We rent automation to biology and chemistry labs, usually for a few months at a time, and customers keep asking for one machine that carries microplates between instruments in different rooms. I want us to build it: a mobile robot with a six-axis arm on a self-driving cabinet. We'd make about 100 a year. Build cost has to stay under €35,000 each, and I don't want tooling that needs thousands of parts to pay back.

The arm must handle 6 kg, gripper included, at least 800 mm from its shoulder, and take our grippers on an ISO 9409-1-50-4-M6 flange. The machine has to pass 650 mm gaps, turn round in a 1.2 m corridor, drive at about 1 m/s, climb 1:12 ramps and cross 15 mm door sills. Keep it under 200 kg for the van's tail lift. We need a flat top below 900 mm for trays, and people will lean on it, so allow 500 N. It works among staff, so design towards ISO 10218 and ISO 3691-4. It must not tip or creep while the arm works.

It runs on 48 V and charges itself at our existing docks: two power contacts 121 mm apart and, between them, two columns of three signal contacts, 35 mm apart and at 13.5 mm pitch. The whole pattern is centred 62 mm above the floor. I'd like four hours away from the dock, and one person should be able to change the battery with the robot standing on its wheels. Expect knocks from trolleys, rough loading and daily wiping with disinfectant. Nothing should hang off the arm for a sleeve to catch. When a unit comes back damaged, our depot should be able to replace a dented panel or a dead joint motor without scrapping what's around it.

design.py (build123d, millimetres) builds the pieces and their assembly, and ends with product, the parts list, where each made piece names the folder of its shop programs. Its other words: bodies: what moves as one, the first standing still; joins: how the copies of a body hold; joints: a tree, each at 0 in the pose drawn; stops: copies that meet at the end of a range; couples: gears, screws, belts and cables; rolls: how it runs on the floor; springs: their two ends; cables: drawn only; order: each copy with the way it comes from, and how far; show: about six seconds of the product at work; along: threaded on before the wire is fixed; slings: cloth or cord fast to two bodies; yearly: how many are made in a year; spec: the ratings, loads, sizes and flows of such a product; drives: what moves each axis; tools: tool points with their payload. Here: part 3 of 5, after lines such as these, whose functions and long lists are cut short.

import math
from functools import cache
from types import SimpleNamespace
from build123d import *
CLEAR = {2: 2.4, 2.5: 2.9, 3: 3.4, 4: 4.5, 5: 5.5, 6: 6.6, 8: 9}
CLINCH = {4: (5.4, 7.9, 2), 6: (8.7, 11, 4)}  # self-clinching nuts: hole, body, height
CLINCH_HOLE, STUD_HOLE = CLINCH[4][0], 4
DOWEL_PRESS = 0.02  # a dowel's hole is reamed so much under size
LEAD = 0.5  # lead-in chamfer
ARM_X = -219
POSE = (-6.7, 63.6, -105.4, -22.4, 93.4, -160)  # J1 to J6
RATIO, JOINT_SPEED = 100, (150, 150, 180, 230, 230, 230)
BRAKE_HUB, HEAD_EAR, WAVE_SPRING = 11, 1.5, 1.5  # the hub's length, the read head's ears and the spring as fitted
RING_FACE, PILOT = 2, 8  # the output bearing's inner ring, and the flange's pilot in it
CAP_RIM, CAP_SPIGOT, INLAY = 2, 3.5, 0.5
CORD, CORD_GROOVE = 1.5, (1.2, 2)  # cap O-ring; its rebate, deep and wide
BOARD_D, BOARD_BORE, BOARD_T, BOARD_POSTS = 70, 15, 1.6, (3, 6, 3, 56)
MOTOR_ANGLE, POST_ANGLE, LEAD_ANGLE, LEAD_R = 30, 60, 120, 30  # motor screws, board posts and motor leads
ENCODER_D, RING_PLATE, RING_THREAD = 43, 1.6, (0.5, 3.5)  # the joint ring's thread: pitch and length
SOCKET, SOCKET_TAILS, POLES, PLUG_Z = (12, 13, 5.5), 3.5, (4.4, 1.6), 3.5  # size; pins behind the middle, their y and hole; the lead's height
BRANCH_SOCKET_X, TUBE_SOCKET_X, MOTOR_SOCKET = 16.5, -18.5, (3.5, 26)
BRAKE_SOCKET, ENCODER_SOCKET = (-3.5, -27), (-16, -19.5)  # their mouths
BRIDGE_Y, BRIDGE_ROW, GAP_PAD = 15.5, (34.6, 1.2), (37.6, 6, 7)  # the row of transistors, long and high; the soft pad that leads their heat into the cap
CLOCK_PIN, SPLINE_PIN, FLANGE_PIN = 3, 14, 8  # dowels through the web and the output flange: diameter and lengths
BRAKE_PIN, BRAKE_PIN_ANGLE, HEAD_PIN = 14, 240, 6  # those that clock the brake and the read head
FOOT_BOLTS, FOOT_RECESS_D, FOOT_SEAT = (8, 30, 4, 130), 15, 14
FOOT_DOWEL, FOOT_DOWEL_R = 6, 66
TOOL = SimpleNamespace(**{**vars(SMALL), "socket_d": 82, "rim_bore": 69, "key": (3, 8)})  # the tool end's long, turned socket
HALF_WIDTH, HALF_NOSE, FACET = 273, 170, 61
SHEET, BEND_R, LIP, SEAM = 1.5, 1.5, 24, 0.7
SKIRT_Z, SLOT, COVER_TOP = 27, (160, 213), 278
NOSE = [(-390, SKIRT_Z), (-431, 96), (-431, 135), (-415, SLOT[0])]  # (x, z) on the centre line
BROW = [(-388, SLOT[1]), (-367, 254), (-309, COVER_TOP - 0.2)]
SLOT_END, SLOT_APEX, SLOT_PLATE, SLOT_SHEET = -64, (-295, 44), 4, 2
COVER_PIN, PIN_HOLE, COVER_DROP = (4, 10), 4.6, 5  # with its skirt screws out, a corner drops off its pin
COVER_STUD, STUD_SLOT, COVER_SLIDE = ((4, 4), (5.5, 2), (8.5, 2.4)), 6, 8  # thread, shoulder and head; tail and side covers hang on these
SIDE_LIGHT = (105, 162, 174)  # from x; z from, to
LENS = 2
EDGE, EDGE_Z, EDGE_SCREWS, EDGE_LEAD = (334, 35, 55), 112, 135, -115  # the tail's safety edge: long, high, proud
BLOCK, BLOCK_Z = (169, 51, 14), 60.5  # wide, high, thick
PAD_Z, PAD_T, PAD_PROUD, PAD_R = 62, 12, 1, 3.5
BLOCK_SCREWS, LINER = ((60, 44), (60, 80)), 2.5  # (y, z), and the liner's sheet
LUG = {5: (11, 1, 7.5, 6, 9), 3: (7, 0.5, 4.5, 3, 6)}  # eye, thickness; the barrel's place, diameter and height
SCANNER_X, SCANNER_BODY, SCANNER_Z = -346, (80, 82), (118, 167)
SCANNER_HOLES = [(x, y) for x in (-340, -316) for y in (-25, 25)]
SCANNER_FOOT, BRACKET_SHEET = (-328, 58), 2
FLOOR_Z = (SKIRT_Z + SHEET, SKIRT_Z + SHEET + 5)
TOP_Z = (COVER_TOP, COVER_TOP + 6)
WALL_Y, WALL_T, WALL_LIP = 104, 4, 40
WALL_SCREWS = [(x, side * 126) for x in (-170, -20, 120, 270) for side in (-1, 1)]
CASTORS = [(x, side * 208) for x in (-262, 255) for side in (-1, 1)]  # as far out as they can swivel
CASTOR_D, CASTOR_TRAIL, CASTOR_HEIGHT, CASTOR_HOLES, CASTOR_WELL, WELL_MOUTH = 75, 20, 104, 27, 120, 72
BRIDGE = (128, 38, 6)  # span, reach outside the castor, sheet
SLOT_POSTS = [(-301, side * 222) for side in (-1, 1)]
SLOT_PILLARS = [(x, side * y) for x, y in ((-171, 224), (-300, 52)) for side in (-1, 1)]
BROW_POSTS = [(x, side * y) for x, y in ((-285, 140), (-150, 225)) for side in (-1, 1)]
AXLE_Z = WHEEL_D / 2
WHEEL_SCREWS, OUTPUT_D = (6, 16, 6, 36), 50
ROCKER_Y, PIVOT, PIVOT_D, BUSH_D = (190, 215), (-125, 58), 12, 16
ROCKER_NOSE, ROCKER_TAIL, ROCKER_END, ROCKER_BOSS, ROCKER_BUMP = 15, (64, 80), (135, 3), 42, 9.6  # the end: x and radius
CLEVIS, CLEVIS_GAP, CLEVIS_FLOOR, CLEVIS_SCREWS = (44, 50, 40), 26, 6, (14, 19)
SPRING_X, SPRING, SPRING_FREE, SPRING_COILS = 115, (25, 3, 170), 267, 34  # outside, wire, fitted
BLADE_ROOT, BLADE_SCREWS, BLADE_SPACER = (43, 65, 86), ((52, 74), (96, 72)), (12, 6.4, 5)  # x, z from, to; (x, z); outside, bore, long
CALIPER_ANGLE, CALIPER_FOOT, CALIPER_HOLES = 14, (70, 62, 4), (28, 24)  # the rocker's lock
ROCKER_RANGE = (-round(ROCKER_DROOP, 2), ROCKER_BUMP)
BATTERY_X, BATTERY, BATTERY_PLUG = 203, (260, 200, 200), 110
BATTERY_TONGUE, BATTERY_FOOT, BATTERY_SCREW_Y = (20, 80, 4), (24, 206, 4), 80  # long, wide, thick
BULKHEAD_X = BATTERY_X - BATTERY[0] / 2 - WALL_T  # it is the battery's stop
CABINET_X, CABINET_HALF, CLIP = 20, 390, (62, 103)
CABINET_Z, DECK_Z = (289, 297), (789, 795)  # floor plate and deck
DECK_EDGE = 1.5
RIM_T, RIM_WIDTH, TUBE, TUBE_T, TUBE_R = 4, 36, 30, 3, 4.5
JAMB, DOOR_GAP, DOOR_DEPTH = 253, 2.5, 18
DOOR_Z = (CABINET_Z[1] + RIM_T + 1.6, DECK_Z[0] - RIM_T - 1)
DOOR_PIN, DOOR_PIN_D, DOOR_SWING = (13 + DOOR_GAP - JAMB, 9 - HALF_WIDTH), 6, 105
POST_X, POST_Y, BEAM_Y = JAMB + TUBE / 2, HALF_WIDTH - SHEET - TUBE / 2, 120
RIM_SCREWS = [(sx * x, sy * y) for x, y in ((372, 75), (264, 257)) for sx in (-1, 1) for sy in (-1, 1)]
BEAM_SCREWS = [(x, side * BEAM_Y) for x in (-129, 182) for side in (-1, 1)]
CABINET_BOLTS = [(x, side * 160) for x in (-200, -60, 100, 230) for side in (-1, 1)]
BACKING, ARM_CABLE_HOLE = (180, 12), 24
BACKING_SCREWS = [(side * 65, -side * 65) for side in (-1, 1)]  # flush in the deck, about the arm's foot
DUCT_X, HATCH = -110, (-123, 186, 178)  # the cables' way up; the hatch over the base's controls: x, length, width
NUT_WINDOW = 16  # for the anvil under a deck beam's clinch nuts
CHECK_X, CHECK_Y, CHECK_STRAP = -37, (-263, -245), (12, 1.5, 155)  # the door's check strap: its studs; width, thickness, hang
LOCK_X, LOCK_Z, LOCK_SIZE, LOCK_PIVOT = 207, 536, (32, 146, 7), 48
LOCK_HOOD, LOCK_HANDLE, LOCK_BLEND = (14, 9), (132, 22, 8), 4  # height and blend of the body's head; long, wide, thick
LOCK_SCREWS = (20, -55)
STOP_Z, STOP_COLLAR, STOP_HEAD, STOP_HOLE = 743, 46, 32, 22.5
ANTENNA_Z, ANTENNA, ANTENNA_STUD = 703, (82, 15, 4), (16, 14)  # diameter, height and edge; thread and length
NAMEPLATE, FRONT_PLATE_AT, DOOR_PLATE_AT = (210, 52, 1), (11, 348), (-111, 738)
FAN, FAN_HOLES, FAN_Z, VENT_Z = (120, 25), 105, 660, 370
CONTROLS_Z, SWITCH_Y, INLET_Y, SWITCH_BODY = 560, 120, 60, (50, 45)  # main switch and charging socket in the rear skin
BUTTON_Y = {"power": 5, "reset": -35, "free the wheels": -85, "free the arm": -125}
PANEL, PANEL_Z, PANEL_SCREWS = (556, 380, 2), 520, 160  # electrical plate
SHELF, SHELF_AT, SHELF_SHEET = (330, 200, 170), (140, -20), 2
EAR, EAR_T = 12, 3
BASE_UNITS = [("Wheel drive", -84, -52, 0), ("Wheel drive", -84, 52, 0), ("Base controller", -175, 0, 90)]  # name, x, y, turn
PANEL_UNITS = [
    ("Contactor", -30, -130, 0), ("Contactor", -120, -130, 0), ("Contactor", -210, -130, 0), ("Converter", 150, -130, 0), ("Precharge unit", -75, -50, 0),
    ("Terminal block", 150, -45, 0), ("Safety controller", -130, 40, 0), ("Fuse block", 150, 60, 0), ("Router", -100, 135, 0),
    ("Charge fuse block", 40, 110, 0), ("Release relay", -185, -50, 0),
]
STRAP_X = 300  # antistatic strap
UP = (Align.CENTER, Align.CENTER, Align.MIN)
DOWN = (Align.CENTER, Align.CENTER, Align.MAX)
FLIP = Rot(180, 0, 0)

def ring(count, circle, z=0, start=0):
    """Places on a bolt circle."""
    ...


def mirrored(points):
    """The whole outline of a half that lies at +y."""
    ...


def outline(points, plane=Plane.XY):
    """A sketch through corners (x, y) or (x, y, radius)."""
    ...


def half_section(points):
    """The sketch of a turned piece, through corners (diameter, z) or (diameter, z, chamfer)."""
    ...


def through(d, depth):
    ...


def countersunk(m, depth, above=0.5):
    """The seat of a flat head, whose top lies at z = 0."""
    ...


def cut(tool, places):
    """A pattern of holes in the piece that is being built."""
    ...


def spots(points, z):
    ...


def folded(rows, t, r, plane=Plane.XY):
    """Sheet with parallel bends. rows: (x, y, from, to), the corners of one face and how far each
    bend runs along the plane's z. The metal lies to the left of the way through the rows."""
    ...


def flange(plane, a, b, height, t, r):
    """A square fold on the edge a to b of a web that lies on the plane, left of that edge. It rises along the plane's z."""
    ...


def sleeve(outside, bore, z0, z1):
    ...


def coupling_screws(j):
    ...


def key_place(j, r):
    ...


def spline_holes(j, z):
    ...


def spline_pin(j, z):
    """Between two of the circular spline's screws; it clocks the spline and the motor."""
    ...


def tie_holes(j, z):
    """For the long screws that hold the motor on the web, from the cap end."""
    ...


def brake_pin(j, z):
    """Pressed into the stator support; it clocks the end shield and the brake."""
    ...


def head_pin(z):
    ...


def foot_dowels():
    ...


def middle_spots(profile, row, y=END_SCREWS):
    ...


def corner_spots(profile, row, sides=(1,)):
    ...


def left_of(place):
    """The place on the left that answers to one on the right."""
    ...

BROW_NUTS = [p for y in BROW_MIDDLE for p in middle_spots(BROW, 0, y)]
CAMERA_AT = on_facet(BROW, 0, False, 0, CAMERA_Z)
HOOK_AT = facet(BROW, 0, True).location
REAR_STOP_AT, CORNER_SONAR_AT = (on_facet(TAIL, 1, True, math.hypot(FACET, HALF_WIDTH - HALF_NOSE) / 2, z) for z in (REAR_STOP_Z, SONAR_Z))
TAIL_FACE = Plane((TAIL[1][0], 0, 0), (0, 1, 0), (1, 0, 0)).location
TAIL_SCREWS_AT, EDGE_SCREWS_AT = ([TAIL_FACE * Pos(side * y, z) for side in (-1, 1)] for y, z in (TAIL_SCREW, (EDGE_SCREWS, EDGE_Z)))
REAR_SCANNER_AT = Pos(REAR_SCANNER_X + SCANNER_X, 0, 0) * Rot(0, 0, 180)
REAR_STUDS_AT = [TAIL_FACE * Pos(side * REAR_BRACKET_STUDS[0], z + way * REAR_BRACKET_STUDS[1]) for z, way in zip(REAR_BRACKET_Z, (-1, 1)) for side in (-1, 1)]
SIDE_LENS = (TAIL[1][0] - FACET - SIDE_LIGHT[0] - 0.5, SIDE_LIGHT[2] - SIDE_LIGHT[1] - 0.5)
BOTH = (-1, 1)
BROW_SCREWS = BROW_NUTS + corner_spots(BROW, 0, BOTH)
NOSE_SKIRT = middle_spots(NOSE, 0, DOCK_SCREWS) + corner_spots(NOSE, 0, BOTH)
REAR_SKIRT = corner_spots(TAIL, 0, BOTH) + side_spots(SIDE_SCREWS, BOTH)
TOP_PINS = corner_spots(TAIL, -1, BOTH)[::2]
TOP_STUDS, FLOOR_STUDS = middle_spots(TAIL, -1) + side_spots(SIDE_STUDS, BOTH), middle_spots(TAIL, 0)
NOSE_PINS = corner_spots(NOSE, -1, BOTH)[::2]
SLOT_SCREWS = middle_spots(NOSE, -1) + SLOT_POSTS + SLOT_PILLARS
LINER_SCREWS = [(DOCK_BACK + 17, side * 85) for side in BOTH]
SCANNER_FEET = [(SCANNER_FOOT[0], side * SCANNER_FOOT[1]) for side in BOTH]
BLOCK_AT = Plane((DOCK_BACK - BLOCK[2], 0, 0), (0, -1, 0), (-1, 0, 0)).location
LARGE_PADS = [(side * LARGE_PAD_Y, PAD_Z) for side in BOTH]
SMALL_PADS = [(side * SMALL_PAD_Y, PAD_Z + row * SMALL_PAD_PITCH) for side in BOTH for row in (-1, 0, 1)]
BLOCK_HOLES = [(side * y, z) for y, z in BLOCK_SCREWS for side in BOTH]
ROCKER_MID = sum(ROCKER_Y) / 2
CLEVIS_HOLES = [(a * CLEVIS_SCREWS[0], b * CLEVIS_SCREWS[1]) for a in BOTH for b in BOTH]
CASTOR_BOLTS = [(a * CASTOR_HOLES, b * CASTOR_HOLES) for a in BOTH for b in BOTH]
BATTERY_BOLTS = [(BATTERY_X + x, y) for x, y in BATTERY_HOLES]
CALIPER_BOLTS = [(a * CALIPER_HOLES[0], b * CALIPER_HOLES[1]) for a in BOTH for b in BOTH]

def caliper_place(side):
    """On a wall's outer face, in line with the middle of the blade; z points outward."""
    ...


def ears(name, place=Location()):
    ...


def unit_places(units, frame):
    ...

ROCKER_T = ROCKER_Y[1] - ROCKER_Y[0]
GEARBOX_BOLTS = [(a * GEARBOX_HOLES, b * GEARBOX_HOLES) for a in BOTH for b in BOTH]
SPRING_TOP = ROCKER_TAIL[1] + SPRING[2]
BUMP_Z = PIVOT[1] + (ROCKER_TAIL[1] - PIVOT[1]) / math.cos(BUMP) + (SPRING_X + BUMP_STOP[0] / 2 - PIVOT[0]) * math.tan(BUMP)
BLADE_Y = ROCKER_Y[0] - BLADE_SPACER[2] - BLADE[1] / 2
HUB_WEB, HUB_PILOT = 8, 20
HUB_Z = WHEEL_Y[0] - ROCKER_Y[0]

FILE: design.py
def make_main_switch():
    """Its neck passes the skin from inside."""
    d, long = SWITCH_BODY
    with BuildPart() as part:
        revolve(half_section([(0, 2), (12.1, 2), (12.1, 10), (22, 10, LEAD), (22, -SHEET), (d, -SHEET), (d, -SHEET - long, 2), (0, -SHEET - long)]), Axis.Z)
    return part.part


def make_switch_key():
    with BuildPart() as part:
        with Locations((0, 0, 2)):
            Cylinder(6, 10, align=UP)
        extrude(outline([(-10, 11), (10, 11), (10, 36, 6), (-10, 36, 6)], Plane.XZ), amount=3, both=True)
        cut(through(6, 6), [Pos(0, -3, 28) * Rot(90, 0, 0)])
    return part.part


def make_stop_switch():
    with BuildPart() as part:
        revolve(half_section([(0, 0), (16.2, 0), (16.2, 10), (STOP_COLLAR, 10, 3), (STOP_COLLAR, 0), (22, 0), (22, -12), (20, -12), (20, -38, 1), (0, -38)]), Axis.Z)
    return part.part


def make_stop_head():
    r = STOP_HEAD / 2
    with BuildPart() as part:
        revolve(outline([(0, 4), (8.1, 4), (8.1, 15), (r, 15), (r, 25, 3), (r / 2, 27, 20), (0, 27)], Plane.XZ), Axis.Z)
    return part.part


# ---------------------------------------------------------------- Cabinet (about its own centre line)


def octagon(inset=0, r=0):
    """Its corners, from the front's right end round by the right side."""
    turn = math.atan2(*CLIP)
    x, y = CABINET_HALF - inset, HALF_WIDTH - CLIP[1] - inset * math.tan(turn / 2)
    side_x, side_y = CABINET_HALF - CLIP[0] - inset * math.tan(math.pi / 4 - turn / 2), HALF_WIDTH - inset
    return mirrored([(-x, y, r), (-side_x, side_y, r), (side_x, side_y, r), (x, y, r)])


FOOT_AT = Pos(ARM_X - CABINET_X, 0, DECK_Z[1])
FRONT_FACE = Plane((-CABINET_HALF, 0, 0), (0, -1, 0), (-1, 0, 0)).location
REAR_FACE = Rot(0, 0, 180) * FRONT_FACE
DOOR_FACE = Plane.XZ.offset(HALF_WIDTH).location
STOP_AT = Plane((CLIP[0] / 2 - CABINET_HALF, CLIP[1] / 2 - HALF_WIDTH, STOP_Z), (CLIP[0], -CLIP[1], 0), (-CLIP[1], -CLIP[0], 0)).location
LOCK_AT = DOOR_FACE * Pos(LOCK_X, LOCK_Z, 0)
PANEL_AT = Plane.XZ.offset(PANEL[2] + TUBE / 2 - POST_Y).location * Pos(0, PANEL_Z, 0)
PANEL_HOLES = [(a * POST_X, b * PANEL_SCREWS) for a in BOTH for b in BOTH]
PANEL_EARS = [p for name, at in unit_places(PANEL_UNITS, Pos()) for p in ears(name, at)]
FAN_SCREWS = [(a * FAN_HOLES / 2, b * FAN_HOLES / 2) for a in BOTH for b in BOTH]
SHELF_FEET = [(SHELF_AT[0] + a * (SHELF[0] / 2 + 13), SHELF_AT[1] + b * (SHELF[1] / 2 - 20)) for a in BOTH for b in BOTH]
POST_LENGTH = DECK_Z[0] - CABINET_Z[1] - 2 * RIM_T
CHECK_Z = (DOOR_Z[1] - SHEET, DECK_Z[0] - RIM_T)
RIM_INSIDE = CABINET_HALF - SHEET - RIM_WIDTH

def make_deck():
    z0, z1 = DECK_Z
    with BuildPart() as part:
        extrude(outline(octagon(0, 3), Plane.XY.offset(z0)), amount=z1 - z0)
        chamfer(part.faces().sort_by(Axis.Z)[-1].edges(), DECK_EDGE)
        cut(countersunk(4, z1 - z0), spots(RIM_SCREWS, z1) + [FOOT_AT * p for p in spots(BACKING_SCREWS, 0)])
        cut(countersunk(6, z1 - z0), spots(BEAM_SCREWS, z1))
        cut(through(CLEAR[8], z1 - z0), [FOOT_AT * p for p in ring(*FOOT_BOLTS[2:], 0, 45)])
        cut(through(FOOT_DOWEL - DOWEL_PRESS, z1 - z0), [FOOT_AT * p for p in foot_dowels()])
        cut(through(ARM_CABLE_HOLE, z1 - z0), [FOOT_AT])
    return part.part


def make_cabinet_floor():
    z0, z1 = CABINET_Z
    with BuildPart() as part:
        with BuildSketch(Plane.XY.offset(z0)):
            add(outline(octagon(0, 3)))
            with Locations((HATCH[0] - CABINET_X, 0)):
                RectangleRounded(*HATCH[1:], 15, mode=Mode.SUBTRACT)
            with Locations(*[(x - CABINET_X, y) for x, y in CABINET_BOLTS]):
                Circle(CLEAR[6] / 2, mode=Mode.SUBTRACT)
        extrude(amount=z1 - z0)
        cut(countersunk(4, z1 - z0), [p * FLIP for p in spots(RIM_SCREWS, z0)])
        cut(through(4, z1 - z0), spots(SHELF_FEET, z1) + ears("Arm controller", Pos(*SHELF_AT, z1)))
    return part.part


def make_rim():
    """Top and bottom of the welded frame; it forms the door's sill and lintel."""
    edge, y = octagon(SHEET, 2), SHEET - HALF_WIDTH
    sill = [(JAMB - 0.3, y), (JAMB - 0.3, -HALF_WIDTH), (0.3 - JAMB, -HALF_WIDTH), (0.3 - JAMB, y)]
    with BuildPart() as part:
        with BuildSketch():
            add(outline([*edge[:6], *sill, *edge[6:]]))
            add(outline(octagon(SHEET + RIM_WIDTH, 10)), mode=Mode.SUBTRACT)
        extrude(amount=RIM_T)
        cut(through(4, RIM_T), spots(RIM_SCREWS, RIM_T))
        cut(through(DOOR_PIN_D - DOWEL_PRESS, RIM_T), spots([DOOR_PIN], RIM_T))
        cut(through(STUD_HOLE, RIM_T), [Pos(CHECK_X, CHECK_Y[1], RIM_T)])
    return part.part


def frame_tube(length):
    with BuildPart() as part:
        with BuildSketch(Plane.YZ):
            RectangleRounded(TUBE, TUBE, TUBE_R)
            RectangleRounded(TUBE - 2 * TUBE_T, TUBE - 2 * TUBE_T, TUBE_R - TUBE_T, mode=Mode.SUBTRACT)
        extrude(amount=length / 2, both=True)
    return part.part


def make_frame_post():
    middle = (DECK_Z[0] + CABINET_Z[1]) / 2
    with BuildPart() as part:
        add(frame_tube(POST_LENGTH))
        cut(through(3, TUBE_T), spots([(PANEL_Z + side * PANEL_SCREWS - middle, 0) for side in BOTH], TUBE / 2))
    return part.part


def make_deck_beam():
    with BuildPart() as part:
        add(frame_tube(2 * RIM_INSIDE))
        for d, z in ((CLINCH[6][0], TUBE / 2), (NUT_WINDOW, TUBE_T - TUBE / 2)):
            cut(through(d, TUBE_T), spots([(x, 0) for x, y in BEAM_SCREWS if y > 0], z))
    return part.part


def make_cross_beam():
    return frame_tube(2 * POST_Y - TUBE)


def make_backing_plate():
    long, thick = BACKING
    with BuildPart() as part:
        Box(long, 2 * BEAM_Y - TUBE, thick, align=DOWN)
        cut(through(ARM_CABLE_HOLE, thick), [Pos()])
        cut(through(4, thick), spots(BACKING_SCREWS, 0))
        cut(through(FOOT_BOLTS[0], thick), ring(*FOOT_BOLTS[2:], 0, 45))
    return part.part


def skin():
    corners = octagon()
    rows = [(-JAMB, HALF_WIDTH), *(corners[k][:2] for k in (1, 0, 7, 6)), (-JAMB, -HALF_WIDTH)]
    return folded([(*p, CABINET_Z[1], DECK_Z[0]) for p in rows], SHEET, BEND_R)


def make_front_skin():
    with BuildPart() as part:
        add(skin())
        cut(through(STOP_HOLE, SHEET), [STOP_AT])
        cut(through(16.5, SHEET), [FRONT_FACE * Pos(0, ANTENNA_Z, 0)])
    return part.part


def make_rear_skin():
    """Drawn like the front skin, and turned round; fan, air inlet, main switch, charging socket and buttons."""
    with BuildPart() as part:
        add(skin())
        with BuildSketch(Plane(FRONT_FACE)):
            for row in range(-4, 5):
                with Locations((0, FAN_Z + 11 * row)):
                    SlotOverall(2 * round(math.sqrt(55**2 - (11 * row) ** 2)), 6)
            with Locations((0, VENT_Z)), GridLocations(110, 11, 2, 6):
                SlotOverall(100, 6)
            with Locations(*[(x, FAN_Z + y) for x, y in FAN_SCREWS]):
                Circle(CLEAR[4] / 2)
            with Locations((SWITCH_Y, CONTROLS_Z), (INLET_Y, CONTROLS_Z)):
                Circle(STOP_HOLE / 2)
            with Locations(*[(y, CONTROLS_Z) for y in BUTTON_Y.values()]):
                Circle(19.5 / 2)
        extrude(amount=-SHEET, mode=Mode.SUBTRACT)
    return part.part


def make_side_skin():
    with BuildPart() as part:
        Box(2 * JAMB, DECK_Z[0] - CABINET_Z[1], SHEET, align=UP)
    return part.part


def make_door():
    fold = SHEET + BEND_R
    half, (z0, z1), relief = JAMB - DOOR_GAP - fold, (DOOR_Z[0] + fold, DOOR_Z[1] - fold), 1
    plane = Plane((0, -HALF_WIDTH, 0), (-1, 0, 0), (0, 1, 0))
    corners = [Vector(-half, z0), Vector(half, z0), Vector(half, z1), Vector(-half, z1)]
    with BuildPart() as part:
        with BuildSketch(plane):
            Polygon(*corners, align=None)
            with Locations(*corners):
                Rectangle(2 * relief, 2 * relief, mode=Mode.SUBTRACT)
        extrude(amount=SHEET)
        for a, b in zip(corners, corners[1:] + corners[:1]):
            step = (b - a).normalized() * relief
            add(flange(plane, a + step, b - step, DOOR_DEPTH, SHEET, BEND_R))
        cut(through(DOOR_PIN_D + 0.2, SHEET), [Pos(*DOOR_PIN, DOOR_Z[0] + SHEET), Pos(*DOOR_PIN, DOOR_Z[1])])
        cut(through(STUD_HOLE, SHEET), [Pos(CHECK_X, CHECK_Y[0], DOOR_Z[1])])
        cut(through(19.5, SHEET), [LOCK_AT * Pos(0, LOCK_PIVOT, 0)])
        cut(through(CLEAR[4], SHEET), [LOCK_AT * Pos(0, y, 0) for y in LOCK_SCREWS])
    return part.part


STRIKE = (25, 100, 3)
CAM_Z = -DOOR_DEPTH - STRIKE[2] - 0.6
BUFFER = (16, 40, 24)  # foam, free; it keeps the shut door against its cam
LOCK_PIN_R = 11.5


def make_door_strike():
    with BuildPart() as part:
        Box(*STRIKE, align=DOWN)
    return part.part


def make_lock_body():
    (wide, long, high), (hood_high, hood_blend), beside = LOCK_SIZE, LOCK_HOOD, LOCK_HANDLE[1] / 2 + 0.5
    with BuildSketch() as plan:
        SlotOverall(long, wide, rotation=90)
    with BuildPart() as hood:  # it rises round the handle's head
        extrude(plan.sketch, amount=hood_high)
        fillet(hood.faces().sort_by(Axis.Z)[-1].edges(), hood_blend)
        with Locations((0, LOCK_PIVOT + beside, 0)):
            Box(wide, long, hood_high, align=(Align.CENTER, Align.MAX, Align.MIN), mode=Mode.SUBTRACT)
        cut(through(2 * beside + 4, hood_high), [Pos(0, LOCK_PIVOT, hood_high)])
    with BuildPart() as part:
        extrude(plan.sketch, amount=high)
        fillet(part.faces().sort_by(Axis.Z)[-1].edges(), LOCK_BLEND)
        add(hood.part)
        with Locations((0, LOCK_PIVOT, 0)):
            Cylinder(9.5, -CAM_Z - 0.1, align=DOWN)
        cut(through(12.1, high - CAM_Z), [Pos(0, LOCK_PIVOT, high)])
        with BuildSketch(Plane.XY.offset(high)):  # the quarter turn's stops
            SlotArc(Edge.make_circle(LOCK_PIN_R, Plane((0, LOCK_PIVOT, 0)), 180, 270), 3.1)
        extrude(amount=-3.5, mode=Mode.SUBTRACT)
        cut(through(4, high - 1), [Pos(0, y, 0) * FLIP for y in LOCK_SCREWS])
    return part.part


def make_lock_handle():
    """With four number wheels and a master key cylinder."""
    z0, (long, wide, thick) = LOCK_SIZE[2] + 0.1, LOCK_HANDLE
    top = z0 + thick
    with BuildPart() as part:
        with BuildSketch(Plane.XY.offset(z0)):
            with Locations((0, -5)):
                SlotOverall(long, wide, rotation=90)
        extrude(amount=top - z0)
        fillet(part.faces().sort_by(Axis.Z)[-1].edges(), LOCK_BLEND)
        with BuildSketch(Plane.XY.offset(top)):
            with Locations((0, 10)):
                SlotOverall(50, 16, rotation=90)
        extrude(amount=-2.5, mode=Mode.SUBTRACT)
        with Locations((0, 10, top - 4)), GridLocations(0, 8, 1, 4):
            Cylinder(3.9, 5, rotation=(90, 0, 0))
        cut(sleeve(15, 12, -1.5, 0), [Pos(0, -40, top)])
        with Locations((0, -40, top)):
            Box(1.5, 8, 4, align=DOWN, mode=Mode.SUBTRACT)
        with Locations((0, LOCK_PIVOT, z0)):
            Cylinder(6, z0 - CAM_Z, align=DOWN)
            Box(8, 8, z0 - CAM_Z + 2.8, align=DOWN)
            with Locations((0, -LOCK_PIN_R, 0)):
                Cylinder(1.5, 3, align=DOWN)
        cut(through(5, 10), [Pos(0, LOCK_PIVOT, CAM_Z - 2.8) * FLIP])
    return part.part


def make_lock_cam():
    with BuildPart() as part:
        with BuildSketch():
            add(outline([(-9, -9, 8), (40, -9, 4), (40, 9, 4), (-9, 9, 8)]))
            Rectangle(8.1, 8.1, mode=Mode.SUBTRACT)
        extrude(amount=-3)
        chamfer(part.faces().sort_by(Axis.Z)[-1].outer_wire().edges(), 1.5)
    return part.part


def make_door_buffer():
    with BuildPart() as part:
        Box(*BUFFER[:2], DOOR_DEPTH - SHEET, align=UP)  # drawn as the shut door squeezes it, by 31%
    return part.part


def make_check_strap():
    """Webbing between the door's top edge and the lintel; it hangs in a loop while the door is shut."""
    (wide, t, hang), (door_y, rim_y), (door_z, rim_z) = CHECK_STRAP, CHECK_Y, CHECK_Z
    a, b, low = door_y + wide / 2 + t / 2, rim_y - wide / 2 - t / 2, door_z - hang
    with BuildPart() as part:
        extrude(outline([
            (door_y - wide / 2, door_z), (a, door_z, 1), (a, low, 1), (b, low, 1), (b, rim_z, 1), (rim_y + wide / 2, rim_z), (rim_y + wide / 2, rim_z - t),
            (b + t, rim_z - t), (b + t, low - t, 1 + t), (a - t, low - t, 1 + t), (a - t, door_z - t), (door_y - wide / 2, door_z - t)], Plane.YZ.offset(CHECK_X)), amount=wide / 2, both=True)
        cut(through(4.2, t), [Pos(CHECK_X, y, z) for y, z in zip(CHECK_Y, CHECK_Z)])
    return part.part


def make_nameplate():
    with BuildPart() as part:
        with BuildSketch():
            RectangleRounded(*NAMEPLATE[:2], 5)
        extrude(amount=NAMEPLATE[2])
    return part.part


def make_electrical_plate():
    with BuildPart() as part:
        with BuildSketch():
            RectangleRounded(*PANEL[:2], 5)
        extrude(amount=-PANEL[2])
        cut(through(CLEAR[3], PANEL[2]), spots(PANEL_HOLES, 0))
        cut(through(CLINCH_HOLE, PANEL[2]), PANEL_EARS)
    return part.part


def make_shelf():
    (span, wide, high), t = SHELF, SHELF_SHEET
    leg, foot = span / 2, span / 2 + 22
    with BuildPart() as part:
        add(folded([(*p, -wide / 2, wide / 2) for p in ((foot, t), (leg, t), (leg, high), (-leg, high), (-leg, t), (-foot, t))], t, t, Plane.XZ))
        cut(through(CLEAR[4], t), spots([(x - SHELF_AT[0], y - SHELF_AT[1]) for x, y in SHELF_FEET], t))
        cut(through(CLINCH_HOLE, t), ears("Computer", Pos(0, 0, high)))
    return part.part


def make_fan_guard():
    side = FAN[0]
    with BuildPart() as part:
        with BuildSketch():
            RectangleRounded(side, side, 6)
            for r in range(side // 2 - 4, 10, -8):
                Circle(r, mode=Mode.SUBTRACT)
                Circle(r - 6)
            Rectangle(side, 3)
            Rectangle(3, side)
            with Locations(*FAN_SCREWS):
                Circle(CLEAR[4] / 2, mode=Mode.SUBTRACT)
        extrude(amount=-2)
    return part.part


def make_fan():
    side, deep = FAN
    with BuildPart() as part:
        with BuildSketch():
            RectangleRounded(side, side, 6)
            Circle(side / 2 - 2, mode=Mode.SUBTRACT)
            with Locations(*FAN_SCREWS):
                Circle(CLEAR[4] / 2, mode=Mode.SUBTRACT)
        extrude(amount=-deep)
        with Locations((0, 0, -2)):
            Cylinder(22, deep - 2, align=DOWN)
        with Locations((0, 0, -deep)):
            Box(side - 2, 4, 2, align=UP)
        with Locations(*ring(7, 76, -11)):
            Box(36, 24, 1.5, rotation=(35, 0, 0))
    return part.part


# ---------------------------------------------------------------- Places and order of assembly

PLACES, BODIES, JOINS, JOINTS, STOPS, COUPLES, DRIVES, CABLES, SPRINGS = {}, {}, [], [], [], [], [], [], []
STANDARD = {"Screw": "ISO4762", "Flat screw": "ISO10642", "Button screw": "ISO7380"}
X, Y, Z = Vector(1, 0, 0), Vector(0, 1, 0), Vector(0, 0, 1)


def numbers(vector):
    return [round(v, 5) + 0.0 for v in Vector(vector)]


def point(frame, *at):
    return (frame * Pos(*at)).position


def heading(frame, way=Z):
    return point(frame, *way) - frame.position


class Bench:
    """A group that is put together by itself: where each copy sits, and the way that it comes."""

    def __init__(self, name, frame=Location(), body="chassis"):
        self.name, self.frame, self.body, self.steps = name, frame, body, []

    def place(self, name, at, body=None):
        PLACES.setdefault(name, []).append(self.frame * at)
        copy = f"{name}-{len(PLACES[name])}"
        BODIES.setdefault(body or self.body, []).append(copy)
        return copy

    def step(self, copies, way=None, travel=0, **words):
        if way is not None:
            words.update({"from": numbers(heading(self.frame, way)), "travel": travel})
        self.steps.append({"put": copies, **words})

    def put(self, name, at=Location(), way=None, travel=0, body=None, join=(), **words):
        """One copy; join is (how, to what, ...)."""
        copy = self.place(name, at, body)
        self.step([copy], way, travel, **words)
        JOINS.extend([copy, other, join[0]] for other in join[1:])
        return copy

    def unit(self, parts, at, way, travel):
        """The (name, body) parts of one bought unit, together."""
        copies = [self.place(name, at, body) for name, body in parts]
        self.step(copies, way, travel)
        return copies

    def many(self, name, places, travel, body=None, join=()):
        """Copies that come along their own z; those that are parallel go in together."""
        ways = {}
        for at in places:
            ways.setdefault(tuple(numbers(heading(at))), []).append(copy := self.place(name, at, body))
            JOINS.extend([copy, other, join[0]] for other in join[1:])
        for way, copies in ways.items():
            self.step(copies, Vector(way), travel)

    def screws(self, kind, m, length, places, body=None, travel=None):
        self.many(f"{kind} M{m}x{length}", places, travel or length + 8, body)

    def add(self, group, way=None, travel=0, **words):
        self.steps.append({"group": group.name, "steps": group.steps})
        self.step(["@" + group.name], way, travel, **words)


def hinge(name, on, moves, at, axis, **words):
    JOINTS.append({"name": name, "type": "hinge", "on": on, "moves": moves, "at": numbers(at), "axis": numbers(axis), **words})


def cable(d, corners, body="chassis", finish="black rubber"):
    """A cable along straights with bends of over three diameters; a corner may be (body, point)."""
    tagged = [c if isinstance(c[0], str) else (body, c) for c in (c if isinstance(c, tuple) else tuple(c) for c in corners)]
    points = [Vector(p) for _, p in tagged]
    ways = [(b - a).normalized() for a, b in zip(points, points[1:])]
    run = [(tagged[0][0], points[0], ways[0])]
    for (on, _), here, before, after in zip(tagged[1:], points[1:], ways, ways[1:]):
        back = (3 * d + 0.2) * math.tan(math.radians(before.get_angle(after)) / 2)
        run += [(on, here - before * back, before), (on, here + after * back, after)]
    run.append((tagged[-1][0], points[-1], ways[-1]))
    run = [b for a, b in zip([None, *run], run) if not a or (a[1] - b[1]).length > 0.5]
    CABLES.append({"d": d, "finish": finish, "through": [[on, numbers(p), numbers(way)] for on, p, way in run]})


def below(points, z):
    return [p * FLIP for p in spots(points, z)]


# ---- Chassis: MIG welded and powder coated, then castors and drives. It stands on blocks for the screws under its floor

robot, base, frame = Bench("robot"), Bench("base"), Bench("chassis frame")
floor = frame.put("Floor plate")
walls = [frame.put(name, Pos(), Z, 260, join=("weld", floor)) for name in ("Left wall", "Right wall")]
frame.put("Bulkhead", Pos(BULKHEAD_X, 0, FLOOR_Z[1]), Z, 260, join=("weld", floor, *walls))
for x, y in CASTORS:
    frame.put("Castor bridge", Pos(x, y, 0) * Rot(0, 0, 180 * (y < 0)), Y * math.copysign(1, y), 150, join=("weld", floor, walls[y > 0]))
base.add(frame)
for side, wall in zip(BOTH, walls):
    base.many("Clinch nut M6", below([p for p in WALL_SCREWS if p[1] * side > 0], COVER_TOP - WALL_T), 3, join=("press", wall))

ROLLING = []
for k, (x, y) in enumerate(CASTORS, 1):
    fork, wheel, axle = f"castor fork {k}", f"castor wheel {k}", Pos(x + CASTOR_TRAIL, y, CASTOR_D / 2)
    parts = [base.place("Castor plate", Pos(x, y, 0)), base.place("Castor fork", Pos(x, y, 0), fork), base.place("Castor wheel", axle * Rot(90, 0, 0), wheel)]
    base.step(parts, -Z, 110)
    base.screws("Button screw", 6, 10, [Pos(x, y, 0) * p for p in below(CASTOR_BOLTS, CASTOR_HEIGHT - 4)], travel=75)
    hinge(f"castor swivel {k}", "chassis", fork, (x, y, CASTOR_HEIGHT - 10), Z)
    hinge(wheel, fork, wheel, axle.position, -Y)
    ROLLING.append([wheel, parts[2]])

MOTOR_LEADS = {}
for side, hand in zip(BOTH, ("left", "right")):
    mid, out, rocker_body, wheel = side * ROCKER_MID, Y * side, f"{hand} rocker", f"{hand} wheel"
    outward = Rot(-90 * side, 0, 0)
    axle, pivot = Pos(0, side * ROCKER_Y[0], AXLE_Z) * outward, Pos(PIVOT[0], mid, PIVOT[1]) * outward
    drive = Bench(f"{hand} drive", body=rocker_body)
    rocker = drive.put("Rocker", Pos(0, mid, 0) * Rot(90, 0, 0))
    drive.put("Pivot bush", pivot, out, 30, join=("press", rocker))
    drive.many("Blade spacer", [Pos(x, side * ROCKER_Y[0], z) * outward * FLIP for x, z in BLADE_SCREWS], 15)
    drive.put("Lock blade", Pos(0, side * BLADE_Y, 0) * Rot(90, 0, 0), -out, 15)
    drive.screws("Screw", 6, 35, [Pos(x, side * ROCKER_Y[1], z) * outward for x, z in BLADE_SCREWS])
    motor = drive.unit([("Gearmotor", rocker_body), ("Gearmotor output", wheel)], axle, -out, 45)
    drive.screws("Screw", 6, 35, [axle * p for p in spots(GEARBOX_BOLTS, ROCKER_T)])
    rim = Bench(f"{hand} rim", axle * Pos(0, 0, HUB_Z), wheel)
    tyre = rim.put("Tyre", Pos(), Z, 45, join=("glue", rim.put("Wheel hub")))
    drive.add(rim, out, 20)
    drive.screws("Screw", *WHEEL_SCREWS[:2], [rim.frame * p for p in ring(*WHEEL_SCREWS[2:], HUB_WEB)], wheel, 50)

    base.put("Pivot block", Pos(PIVOT[0], mid, FLOOR_Z[1]), Z, 60)
    base.screws("Button screw", 6, 16, [Pos(PIVOT[0], mid, 0) * p for p in below(CLEVIS_HOLES, FLOOR_Z[0])])
    base.add(drive, path=[[0, 0, 36], [0, side * 270, 0]])
    base.put("Pivot pin", pivot, out, 70)
    base.put("E-clip", pivot * Pos(0, 0, -CLEVIS[1] / 2 - 1.325) * Rot(0, 0, 90 * side), Z, 40)
    base.put("Rocker lock", caliper_place(side), path=[[0, 0, 82], [0, side * 200, 0]])
    base.screws("Button screw", 5, 8, [caliper_place(side) * p for p in spots(CALIPER_BOLTS, CALIPER_FOOT[2])], travel=170)
    post = base.put("Spring post", Pos(SPRING_X, mid, FLOOR_Z[1]), Z, 140)
    base.screws("Button screw", 5, 16, below([(SPRING_X, mid)], FLOOR_Z[0]))
    buffer = base.put("Rocker buffer", Pos(SPRING_X, mid, BUMP_Z), Z, 140, join=("press", post))
    spring = base.put("Rocker spring", Pos(SPRING_X, mid, ROCKER_TAIL[1]), Z, 180)
    base.put("Spring cap", Pos(SPRING_X, mid, SPRING_TOP), Z, 100)
    base.screws("Button screw", 5, 16, [Pos(SPRING_X, mid, SPRING_TOP + 5)])

    # The rocker swings only while the wheel is free to turn: its lock shuts with the wheel's brake, so that the parked robot stands on six firm points.
    # Each tyre presses with 480 N, and still with 355 N at the end of its droop. On a flat floor the rocker stays at 0;
    # the droop is for sills and the feet of ramps, where the floor is lower than drawn
    hinge(rocker_body, "chassis", rocker_body, pivot.position, -Y, range=list(ROCKER_RANGE))
    hinge(wheel, rocker_body, wheel, point(axle, 0, 0, 10), -Y)
    STOPS += [{"joint": rocker_body, "at": at, "between": [rocker, stop]} for at, stop in zip(ROCKER_RANGE, (floor, buffer))]
    SPRINGS.append({"copy": spring, "from": [rocker_body, [SPRING_X, mid, ROCKER_TAIL[1]]], "to": ["chassis", [SPRING_X, mid, SPRING_TOP]]})
    DRIVES.append({"joint": wheel, "by": motor, "rated": 23, "peak": 60, "speed": 900, "brake": True})  # 1.27 N m and 3000 rpm through 20:1
    ROLLING.append([wheel, tyre])
    MOTOR_LEADS[side] = rocker_body

# ---- Electrics in the front bay, all under the cabinet's hatch

UNIT_AT = {}


def fit_units(bench, units, frame, way, travel):
    for name, at in unit_places(units, frame):
        UNIT_AT[bench.put(name, at, way, travel)] = bench.frame * at
        bench.screws("Button screw", 4, 8, ears(name, at * Pos(0, 0, EAR_T)), travel=travel)


fit_units(base, BASE_UNITS, Pos(0, 0, FLOOR_Z[1]), Z, 260)
base.put("Antistatic strap", Pos(STRAP_X, 0, FLOOR_Z[0]), -Z, 20)
base.screws("Button screw", 4, 6, below([(STRAP_X, 0)], FLOOR_Z[0] - 2))
base.many("Cover stud", below(FLOOR_STUDS, FLOOR_Z[0]), 12)

dock = Bench("dock contacts", BLOCK_AT)
dock.put("Charging block")
dock.many("Power pad", spots(LARGE_PADS, PAD_PROUD - PAD_T), 15)
dock.many("Signal pad", spots(SMALL_PADS, PAD_PROUD - PAD_T), 15)
dock.put("Dock liner", BLOCK_AT.inverse(), -Z, 60)
dock.screws("Button screw", 3, 10, below(BLOCK_HOLES, -BLOCK[2] - LINER))
dock.many("Copper spacer", below(LARGE_PADS, PAD_PROUD - PAD_T), 15)
LUGS = [p * Rot(0, 0, -90) for p in below(LARGE_PADS, -BLOCK[2])]
SIGNAL_LUGS = [p * Rot(0, 0, 180 * (p.position.X > 0)) for p in below(SMALL_PADS, -BLOCK[2])]
for m, length, places in ((5, 10, LUGS), (3, 8, SIGNAL_LUGS)):
    dock.many(f"Cable lug M{m}", places, 15)
    dock.screws("Screw", m, length, [p * Pos(0, 0, LUG[m][1]) for p in places])
base.add(dock, Z, 100)
base.screws("Button screw", 4, 8, spots(LINER_SCREWS, FLOOR_Z[1] + LINER), travel=80)

scanner = Bench("scanner")
scanner.put("Scanner bracket")
scanner.unit([("Scanner", None), ("Scanner hood", None)], Pos(), Z, 20)
scanner.screws("Button screw", 4, 8, below(SCANNER_HOLES, SCANNER_Z[0] - BRACKET_SHEET), travel=90)
base.add(scanner, Z, 140)
base.screws("Button screw", 4, 6, spots(SCANNER_FEET, FLOOR_Z[1] + BRACKET_SHEET), travel=170)

# ---- Covers: each gets its clinch nuts, lights and switches first


def cover_group(name, nuts_under=(), z=0, nuts_over=()):
    group = Bench(name.lower())
    sheet = group.put(name)
    group.many("Clinch nut M4", below(nuts_under, z - SHEET) + spots(nuts_over, z + SHEET), 3, join=("press", sheet))
    return group, sheet


def corner_way(end, side):
    return Vector(end * (HALF_WIDTH - HALF_NOSE), side * FACET).normalized()


def panel_mount(bench, names, at, m, travel):
    copies = bench.unit([(name, None) for name in names], at, heading(at), travel)
    bench.many(f"Panel nut M{m}", [at * Pos(0, 0, -SHEET) * FLIP], travel)
    return copies


def light(bench, sheet, bar, bar_at, lens, lens_at, inside):
    strip = bench.put(bar, bar_at, -heading(bar_at), inside, join=("glue", sheet))  # on its own adhesive tape
    bench.put(lens, lens_at, heading(bar_at), 10, join=("glue", strip))


base.add(cover_group("Nose cover", middle_spots(NOSE, -1), SLOT[0])[0], -X, 90)
for side, hand in zip(BOTH, ("Left", "Right")):
    base.put(f"{hand} nose corner", Pos(), corner_way(-1, side), 80)
base.many("Slot post", spots(SLOT_POSTS, CASTOR_HEIGHT + BRIDGE[2]), 70)
base.many("Slot pillar", spots(SLOT_PILLARS, FLOOR_Z[1]), 140)
base.screws("Button screw", 4, 12, below(SLOT_PILLARS, FLOOR_Z[0]))
slot = Bench("slot")
sill = slot.put("Slot floor")
slot.put("Slot wall", Pos(), Z, 20, join=("weld", sill))  # TIG stitches, behind the wall
slot.many("Cover pin", spots(NOSE_PINS, SLOT[0] + SLOT_PLATE - COVER_PIN[1]), 20, join=("press", sill))
base.add(slot, path=[[0, 0, 55], [-400, 0, 0]])
base.screws("Flat screw", 4, 10, spots(SLOT_SCREWS, SLOT[0] + SLOT_PLATE), travel=50)

brow = Bench("brow")
brow.put("Slot ceiling")
group, sheet = cover_group("Brow cover", z=SLOT[1], nuts_over=BROW_NUTS)
panel_mount(group, ["Camera"], CAMERA_AT, 18, 10.5)
brow.add(group, Z, 20)
LIGHTS = []
for side, hand in zip(BOTH, ("Left", "Right")):
    group, sheet = cover_group(f"{hand} brow corner", z=SLOT[1], nuts_over=corner_spots(BROW, 0, (side,)))
    bar_at, lens_at = HOOK_AT * Pos(-66.5, 24, -SHEET), HOOK_AT * Pos(0, 0, LENS / 2 - SHEET)
    if side < 0:
        bar_at, lens_at = left_of(bar_at), left_of(lens_at) * Rot(0, 180, 0)
    light(group, sheet, "Corner light", bar_at, "Hook lens", lens_at, 4)
    brow.add(group, corner_way(-1, side), 60)
    LIGHTS.append(bar_at * Pos(0, 5, -4))
brow.screws("Flat screw", 4, 10, below(BROW_SCREWS, SLOT[1] - SLOT_PLATE))
brow.many("Brow post", spots(BROW_POSTS, SLOT[1]), 70)
base.add(brow, -X, 400)

base.screws("Button screw", 4, 6, below(NOSE_SKIRT, SKIRT_Z))

top = Bench("top plate")
top.many("Cover pin", spots(TOP_PINS, TOP_Z[1] - COVER_PIN[1]), 20, join=("press", top.put("Top plate")))
top.many("Cover stud", below(TOP_STUDS, TOP_Z[0]), 12)
base.add(top, Z, 20)
base.screws("Flat screw", 6, 16, spots(WALL_SCREWS, TOP_Z[1]))
base.screws("Flat screw", 4, 12, spots(BROW_POSTS, TOP_Z[1]))
robot.add(base)
robot.put("Riser", Pos(), Z, 20)

# ---- Cabinet: frame and skins are stitch welded from inside, dressed flush under deck and floor, then powder coated

CABINET = Pos(CABINET_X, 0, 0)
MIDDLE_Z = (CABINET_Z[1] + DECK_Z[0]) / 2
cabinet, shell, frame = (Bench(name, CABINET) for name in ("cabinet", "cabinet shell", "cabinet frame"))
rims = [frame.put("Rim", Pos(0, 0, CABINET_Z[1]))]
posts = {(a, b): frame.put("Frame post", Location(Plane((a * POST_X, b * POST_Y, MIDDLE_Z), Z, Y * -b)), Z, 20, join=("weld", *rims)) for a in BOTH for b in BOTH}
beams = [frame.put("Cross beam", Pos(a * POST_X, 0, DECK_Z[0] - 1.5 * TUBE) * Rot(0, 0, 90), Z, 70, join=("weld", posts[a, -1], posts[a, 1])) for a in BOTH]
rims.append(frame.put("Rim", Pos(0, 0, DECK_Z[0] - RIM_T), Z, 20, join=("weld", *posts.values())))
beams = [frame.put("Deck beam", Pos(0, b * BEAM_Y, DECK_Z[0] - TUBE / 2), Z, 40, join=("weld", rims[1], *beams)) for b in BOTH]
backing = frame.put("Backing plate", FOOT_AT * Pos(0, 0, DECK_Z[0] - DECK_Z[1]), Z, 20, join=("weld", *beams))
strike = frame.put("Door strike", DOOR_FACE * Pos(JAMB - STRIKE[0] / 2, LOCK_Z + LOCK_PIVOT, -DOOR_DEPTH), -Y, 30, join=("weld", posts[1, -1]))
front_skin = frame.put("Front skin", Pos(), -X, 150, join=("weld", *rims))
frame.put("Rear skin", Rot(0, 0, 180), X, 150, join=("weld", *rims))
frame.put("Side skin", Pos(0, HALF_WIDTH, MIDDLE_Z) * Rot(90, 0, 0), Y, 20, join=("weld", *rims))
shell.add(frame)
for side, beam in zip(BOTH, beams):
    shell.many("Clinch nut M6", below([p for p in BEAM_SCREWS if p[1] * side > 0], DECK_Z[0] - TUBE_T), 35, join=("press", beam))

panel_mount(shell, ["Stop switch", "Stop head"], STOP_AT, 22, 45)
panel_mount(shell, ["Antenna"], FRONT_FACE * Pos(0, ANTENNA_Z, 0), 16, 20)
shell.many("Cable grommet", [FOOT_AT * Pos(0, 0, DECK_Z[0] - DECK_Z[1] - BACKING[1]) * FLIP], 20, join=("press", backing))
SWITCH_AT, INLET_AT, *BUTTONS_AT = (REAR_FACE * Pos(y, CONTROLS_Z, 0) for y in (SWITCH_Y, INLET_Y, *BUTTON_Y.values()))
shell.step([shell.place(name, SWITCH_AT) for name in ("Main switch", "Switch key")], path=[[-90, 0, 0], [0, 0, -320]])
shell.many("Panel nut M22", [SWITCH_AT], 45)
panel_mount(shell, ["Charging socket"], INLET_AT, 22, 30)
for at in BUTTONS_AT:
    panel_mount(shell, ["Push button"], at, 19, 30)
FAN_AT = REAR_FACE * Pos(0, FAN_Z, 0)
shell.screws("Button screw", 4, 35, [FAN_AT * p for p in spots(FAN_SCREWS, 0)])
for name, z in (("Fan", -SHEET), ("Fan guard", -SHEET - FAN[1])):
    shell.put(name, FAN_AT * Pos(0, 0, z), path=[[-90, 0, 0], [0, 0, -440]])
shell.many("Lock nut", [FAN_AT * p for p in below(FAN_SCREWS, -SHEET - FAN[1] - 2)], 12)
shell.put("Nameplate", FRONT_FACE * Pos(-FRONT_PLATE_AT[0], FRONT_PLATE_AT[1], 0), -X, 10, join=("glue", front_skin))
panel = Bench("electrical plate", CABINET * PANEL_AT)
panel.many("Clinch nut M4", [p * Pos(0, 0, -PANEL[2]) * FLIP for p in PANEL_EARS], 3, join=("press", panel.put("Electrical plate")))
fit_units(panel, PANEL_UNITS, Pos(), Z, 80)
shell.add(panel, path=[[0, -12, 0], [0, 0, -430]])
shell.screws("Button screw", 3, 6, [PANEL_AT * p for p in spots(PANEL_HOLES, 0)])

door = Bench("door", CABINET, "door")
leaf = door.put("Door")
lock = door.unit([("Lock body", "door"), ("Lock handle", "lock")], LOCK_AT, -Y, 30)
door.screws("Button screw", 4, 6, [LOCK_AT * Pos(0, y, -SHEET) * FLIP for y in LOCK_SCREWS])
door.put("Clinch stud", Pos(CHECK_X, CHECK_Y[0], DOOR_Z[1]) * FLIP, Z, 15, join=("press", leaf))
door.put("Nameplate", DOOR_FACE * Pos(*DOOR_PLATE_AT, 0), -Y, 10, join=("glue", leaf))
shell.put("Clinch stud", Pos(CHECK_X, CHECK_Y[1], DECK_Z[0]) * FLIP, Z, 15, join=("press", rims[1]))
shell.put("Door buffer", DOOR_FACE * Pos(JAMB - STRIKE[0] + 2 + BUFFER[0] / 2, LOCK_Z + LOCK_PIVOT, -DOOR_DEPTH), -Y, 30, join=("glue", strike))
shell.put("Door washer", Pos(*DOOR_PIN, DOOR_Z[0] - 1.6), -Y, 20)
shell.add(door, path=[[0, 0, 0.2], [-2, 0, 0], [0, -40, 0]])

shell.put("Dowel 6x14", Pos(*DOOR_PIN, CABINET_Z[1]), -Z, 20, join=("press", rims[0]))
shell.put("Dowel 6x14", Pos(*DOOR_PIN, DECK_Z[0] - 14), Z, 20, join=("press", rims[1]))
for name, at in (("Lock cam", Pos(0, 0, CAM_Z)), ("Button screw M5x8", Pos(0, 0, CAM_Z - 3) * FLIP)):
    shell.put(name, LOCK_AT * Pos(0, LOCK_PIVOT, 0) * at, body="lock", path=[[0, 30, 0], [-50, 0, 0], [0, 0, -330]])
check = shell.put("Check strap", Pos(), -Z, 15)
for y, z, body in zip(CHECK_Y, CHECK_Z, ("door", "chassis")):
    shell.put("Lock nut", Pos(CHECK_X, y, z - CHECK_STRAP[1]) * FLIP, body=body, path=[[0, 0, -15], [30, 0, 0], [0, 60, 0], [0, 0, -490]])
hinge("door", "chassis", "door", point(CABINET, *DOOR_PIN, DOOR_Z[0]), -Z, range=[0, DOOR_SWING], after={"lock": 90}, holds_by="hand")
hinge("lock", "door", "lock", point(CABINET * LOCK_AT, 0, LOCK_PIVOT, 0), Y, range=[0, 90], holds_by="hand")
STOPS += [{"joint": "door", "at": 0, "between": [leaf, strike]}]
STOPS += [{"joint": "lock", "at": at, "between": lock} for at in (0, 90)]

cabinet.put("Cabinet floor")
fit_units(cabinet, [("Arm controller", *SHELF_AT, 0)], Pos(0, 0, CABINET_Z[1]), Z, 140)
shelf = Bench("shelf", CABINET * Pos(*SHELF_AT, CABINET_Z[1]))
shelf.many("Clinch nut M4", [p * FLIP for p in ears("Computer", Pos(0, 0, SHELF[2] - SHELF_SHEET))], 3, join=("press", shelf.put("Shelf")))
cabinet.add(shelf, Z, 140)
cabinet.screws("Button screw", 4, 8, spots(SHELF_FEET, CABINET_Z[1] + SHELF_SHEET))
fit_units(cabinet, [("Computer", *SHELF_AT, 0)], Pos(0, 0, CABINET_Z[1] + SHELF[2]), Z, 80)
cabinet.add(shell, Z, 260)
cabinet.screws("Flat screw", 4, 12, below(RIM_SCREWS, CABINET_Z[0]))
robot.add(cabinet, Z, 20)
robot.screws("Screw", 6, 20, spots(CABINET_BOLTS, CABINET_Z[1]), travel=520)
deck = robot.put("Deck", CABINET, Z, 20)
robot.screws("Flat screw", 4, 10, [CABINET * p for p in spots(RIM_SCREWS, DECK_Z[1])])
robot.screws("Flat screw", 6, 16, [CABINET * p for p in spots(BEAM_SCREWS, DECK_Z[1])])
robot.screws("Flat screw", 4, 12, [CABINET * FOOT_AT * p for p in spots(BACKING_SCREWS, 0)])

# ---- Side and tail covers and battery: on before the arm. The battery is changed from behind, with the robot on its wheels

for side, hand in zip(BOTH, ("Left", "Right")):
    group, sheet = cover_group(f"{hand} side cover")
    inner = Pos(SIDE_LIGHT[0] + 0.25 + SIDE_LENS[0] / 2, side * (HALF_WIDTH - SHEET), sum(SIDE_LIGHT[1:]) / 2) * Rot(-90 * side, 0, 0)
    light(group, sheet, "Side light", inner * Pos(-6, 0, 0), "Side lens", inner, 30)
    robot.add(group, path=[[COVER_SLIDE, 0, 0], [0, side * 40, 0]])
CORNER_SONARS_AT = [left_of(CORNER_SONAR_AT), CORNER_SONAR_AT]
for side, hand, sonar_at in zip(BOTH, ("Left", "Right"), CORNER_SONARS_AT):
    group, sheet = cover_group(f"{hand} tail corner")
    panel_mount(group, ["Sonar"], sonar_at, 18, 35)
    if side < 0:
        panel_mount(group, ["Stop switch", "Stop head"], left_of(REAR_STOP_AT), 22, 45)
    robot.add(group, path=[[0, 0, -COVER_DROP], [170, 0, 0]])
robot.screws("Button screw", 4, 6, below(REAR_SKIRT, SKIRT_Z))
robot.put("Battery", Pos(BATTERY_X, 0, FLOOR_Z[1]), X, 390)
robot.screws("Button screw", 6, 10, spots(BATTERY_BOLTS, FLOOR_Z[1] + BATTERY_FOOT[2]))
group, sheet = cover_group("Tail cover")
for at in REAR_STUDS_AT:
    group.put("Clinch stud", at * FLIP, X, 15, join=("press", sheet))
scanner = Bench("rear scanner")
scanner.put("Rear scanner bracket")
scanner.unit([("Scanner", None), ("Scanner hood", None)], REAR_SCANNER_AT, X, 90)
scanner.screws("Button screw", 4, 8, [REAR_SCANNER_AT * p for p in below(SCANNER_HOLES, SCANNER_Z[0] - BRACKET_SHEET)], travel=30)
group.add(scanner, -X, 110)
group.many("Lock nut", [at * Pos(0, 0, -SHEET - BRACKET_SHEET) * FLIP for at in REAR_STUDS_AT], 100)
group.put("Safety edge", TAIL_FACE * Pos(0, EDGE_Z), X, 10)
group.screws("Button screw", 4, 6, [at * Pos(0, 0, -SHEET) * FLIP for at in EDGE_SCREWS_AT])
robot.add(group, X, 130)
robot.screws("Button screw", 5, 8, TAIL_SCREWS_AT)

# ---- Arm

ARM = CABINET * FOOT_AT
robot.many("Dowel 6x14", [ARM * Pos(0, 0, DECK_Z[0] - DECK_Z[1]) * p for p in foot_dowels()], 20, join=("press", deck))
robot.put("Foot", ARM, Z, 20)
robot.screws("Screw", *FOOT_BOLTS[:2], [ARM * p for p in ring(*FOOT_BOLTS[2:], FOOT_SEAT, 45)], travel=70)


def key_pin(bench, j, spigot, at=Location()):
    d, long = j.key
    bench.many(f"Dowel {d}x{long}", [at * key_place(j, j.lip_d / 2 - 0.5 - long)], 15, join=("press", spigot))


def joint_module(n, j, housing_at, output_at, held, turned_body, flange_name=None):
    """Joint n without its cap, with its housing on the body held and its output on the other one."""
    size, spin = j.name, f"J{n} rotor"
    module, motor = (Bench(f"J{n} {part}", housing_at, held) for part in ("module", "motor"))
    shaft_group, gear, output = Bench(spin, housing_at, spin), Bench(f"J{n} gear", housing_at, held), Bench(f"J{n} output", output_at, turned_body)
    turn = housing_at.inverse() * output_at

    shaft = shaft_group.put(f"{size} rotor shaft")
    magnets = shaft_group.put(f"{size} rotor", Pos(), Z, 45, join=("glue", shaft))
    for z, way in zip(j.balls, (-Z, Z)):
        inner, _ = shaft_group.unit([(f"{size} bearing inner ring", spin), (f"{size} bearing outer ring", held)], Pos(0, 0, z), way, 30)
        JOINS.append([inner, shaft, "press"])
    support = motor.put(f"{size} stator support")
    motor.many(f"Dowel {CLOCK_PIN}x{BRAKE_PIN}", brake_pin(j, j.screw_seat - BRAKE_PIN), 15, join=("press", support))
    motor.put(f"{size} input seal", Pos(0, 0, j.seal_z), Z, 50, join=("press", support))
    motor.put(f"{size} wave spring", Pos(), Z, 45)  # it holds the rotor against the end shield, whichever way the gear thrusts
    windings = motor.put(f"{size} stator", Pos(), Z, 35, join=("glue", support))
    motor.add(shaft_group, Z, 65)
    motor.put(f"{size} end shield", Pos(), Z, 30)
    wave = motor.put(f"{size} wave generator", Pos(), -Z, 25, spin, join=("press", shaft))  # with the shaft's other end on the anvil
    motor.put(f"{size} circlip", body=spin, in_place="opened")  # spread with pliers
    motor.put(f"{size} brake hub", Pos(), Z, 15, spin, join=("press", shaft))
    brake_kind = "J1" if n == 1 else size  # J1's is weaker, so that it slips before the tyres do
    _, magnet = motor.unit([(f"{brake_kind} brake disc", spin), (f"{brake_kind} brake", held)], Pos(), Z, 20)
    motor.screws("Screw", *j.motor_screws[:2], ring(*j.motor_screws[2:], j.screw_seat, MOTOR_ANGLE))
    motor.many(f"Dowel {CLOCK_PIN}x{HEAD_PIN}", head_pin(j.brake_top + HEAD_EAR + 0.5 - HEAD_PIN), 15, join=("press", magnet))

    outer = gear.place(f"{size} output bearing", Pos())
    gear.step([outer, gear.place(f"{size} output ring", turn, turned_body)])
    gear.put(f"{size} lip seal", Pos(0, 0, j.bearing[0]), -Z, 15, join=("press", outer))
    cup = gear.put(f"{size} flexspline", turn, Z, 10, turned_body)
    gear.screws("Screw", *j.boss_screws[:2], [turn * p for p in ring(*j.boss_screws[2:], j.bearing[1] + j.boss)], turned_body, 45)
    flange_copy = output.put(flange_name or f"{size} output flange")
    key_pin(output, TOOL if flange_name else j, flange_copy)
    output.many(f"Dowel {CLOCK_PIN}x{FLANGE_PIN}", ring(1, j.output_screws[3], RING_FACE - FLANGE_PIN / 2, 180), 15, join=("press", flange_copy))
    tube = output.put(f"{size} cable tube", Pos(), Z, 15, join=("press", flange_copy))
    output.put(f"{size} tube liner", Pos(), -Z, j.tube_end + 15, join=("glue", tube))

    shell_copy = module.put(f"{size} housing")
    module.many(f"Dowel {CLOCK_PIN}x{SPLINE_PIN}", spline_pin(j, j.web_top - (j.web + SPLINE_PIN) / 2), 80, join=("press", shell_copy))
    module.put(f"{size} circular spline", Pos(), -Z, 55)
    module.screws("Screw", *j.spline_screws[:2], [p * FLIP for p in spline_holes(j, j.spline[0])], travel=65)
    module.add(gear, -Z, 55)  # the flexspline is still round, and its teeth are in view from the cap end
    module.screws("Screw", *j.bearing_screws[:2], [p * FLIP for p in ring(*j.bearing_screws[2:], j.bearing[0], 180 / j.bearing_screws[2])])
    # The wave generator goes in last, on its motor, turned slowly with the brake held open. A motor comes out the same way,
    # and leaves both splines in place; the joint's zero is then taken again
    module.add(motor, Z, 90)
    module.screws("Screw", *j.tie_screws[:2], tie_holes(j, j.screw_seat), travel=j.tie_screws[1] + 25)
    module.add(output, -Z, j.tube_end + 5)
    module.screws("Screw", *j.output_screws[:2], [turn * p * FLIP for p in ring(*j.output_screws[2:], -j.dish, 180 / j.output_screws[2])], turned_body, 35)
    module.unit([(f"{size} tube bearing inner ring", turned_body), (f"{size} tube bearing outer ring", spin)], Pos(0, 0, j.tube_ball_z), Z, 30)
    module.put(f"{size} motor encoder ring", Pos(), Z, 30, spin)
    module.screws("Flat screw", *j.ring_screws[:2], ring(*j.ring_screws[2:], j.hub_top + RING_PLATE, POST_ANGLE), spin, 25)
    module.put(f"{size} joint encoder ring", turn, Z, 30, turned_body)
    module.put(f"{size} read head", Pos(), Z, 30)
    module.many(f"{size} board post", ring(*BOARD_POSTS[2:], j.brake_top + HEAD_EAR, POST_ANGLE), 30)
    board = Bench(f"J{n} board", housing_at * Pos(0, 0, j.board), held)
    bare = board.put("Drive board")
    board.many("Bus socket", spots([(BRANCH_SOCKET_X, 0), (TUBE_SOCKET_X, 0)], BOARD_T), 10, join=("solder", bare))
    board.put("Motor socket", Pos(*MOTOR_SOCKET, BOARD_T) * Rot(0, 0, 180), Z, 10, join=("solder", bare))
    board.put("Gap pad", Pos(0, BRIDGE_Y, BOARD_T), Z, 10, join=("glue", bare))  # by its own tack
    module.add(board, Z, 25)
    module.screws("Button screw", *BOARD_POSTS[:2], ring(*BOARD_POSTS[2:], j.board + BOARD_T, POST_ANGLE))
    OPEN_JOINTS.append((j, housing_at, held))

    # J1 and J2 stand on their outputs; the others carry the next link on theirs.
    # Each joint can do 360 either way; the controller stops J2 and J3 sooner, short of the deck and the arm itself
    axis = heading(housing_at)
    on, moves, sense = (turned_body, held, -1) if n < 3 else (held, turned_body, 1)
    hinge(f"J{n}", on, moves, point(housing_at, 0, 0, j.bearing[1] - 4), axis * AXIS_SENSE[n - 1], range=[round(end - POSE[n - 1], 1) for end in (-360, 360)])
    hinge(spin, held, spin, point(housing_at, 0, 0, j.balls[0]), axis * AXIS_SENSE[n - 1] * sense)
    COUPLES.append({"follows": spin, "drive": f"J{n}", "ratio": -RATIO, "between": [wave, cup], "unit": True})
    DRIVES.append({"joint": f"J{n}", "by": [windings, magnets], "rated": j.rated, "peak": j.peak, "speed": JOINT_SPEED[n - 1], "brake": True})

    # The motor's lead passes outside the brake. It and those of brake and encoders rise through the board's notches, and are plugged from above
    lead, top = housing_at * Rot(0, 0, LEAD_ANGLE), j.board + BOARD_T
    rise = [point(lead, r, 0, z) for r, z in [*j.lead, (LEAD_R, top + PLUG_Z)]]
    cable(j.lead_d, [*rise, point(housing_at, MOTOR_SOCKET[0] - SOCKET[0] / 2, MOTOR_SOCKET[1], top + PLUG_Z)], held, "red rubber")
    x, y = BRAKE_SOCKET
    cable(2, [point(housing_at, *p) for p in ((x - 7, y, j.brake_top), (x - 7, y, top + 2), (x, y, top + 2))], held, "blue rubber")
    (x, y), z = ENCODER_SOCKET, j.brake_top + 2
    wall = Vector(x, y - 6).normalized() * ENCODER_D / 2
    cable(1.5, [point(housing_at, *p) for p in ((wall.X, wall.Y, z), (x, y - 6, z), (x, y - 6, top + 2), (x, y, top + 2))], held, "grey rubber")
    return module


def close_joint(j, housing_at, body):
    top, (m, length, count, circle) = housing_at * Pos(0, 0, j.length), j.cap_screws
    robot.many(f"{j.name} cap seal", [top * Pos(0, 0, -CORD_GROOVE[1] / 2)], 10, body)
    lid = robot.put(f"{j.name} cap", top, heading(top), 15, body)
    robot.screws("Screw", m, length, [top * p for p in ring(count, circle, CAP_RIM, 180 / count)], body)
    robot.put(f"{j.name} inlay", top * Pos(0, 0, j.cap - INLAY), heading(top), 10, body, join=("glue", lid))


def couple(j, at, body):
    """Screws a spigot into the socket at this frame, and covers the screws with a band."""
    robot.screws("Flat screw", *j.coupling[:2], [at * p for p in coupling_screws(j)], body, 35)
    robot.put(f"{j.name} band", at * Pos(0, 0, -j.spigot), body=body, in_place="opened")  # a closed ring, stretched over the link
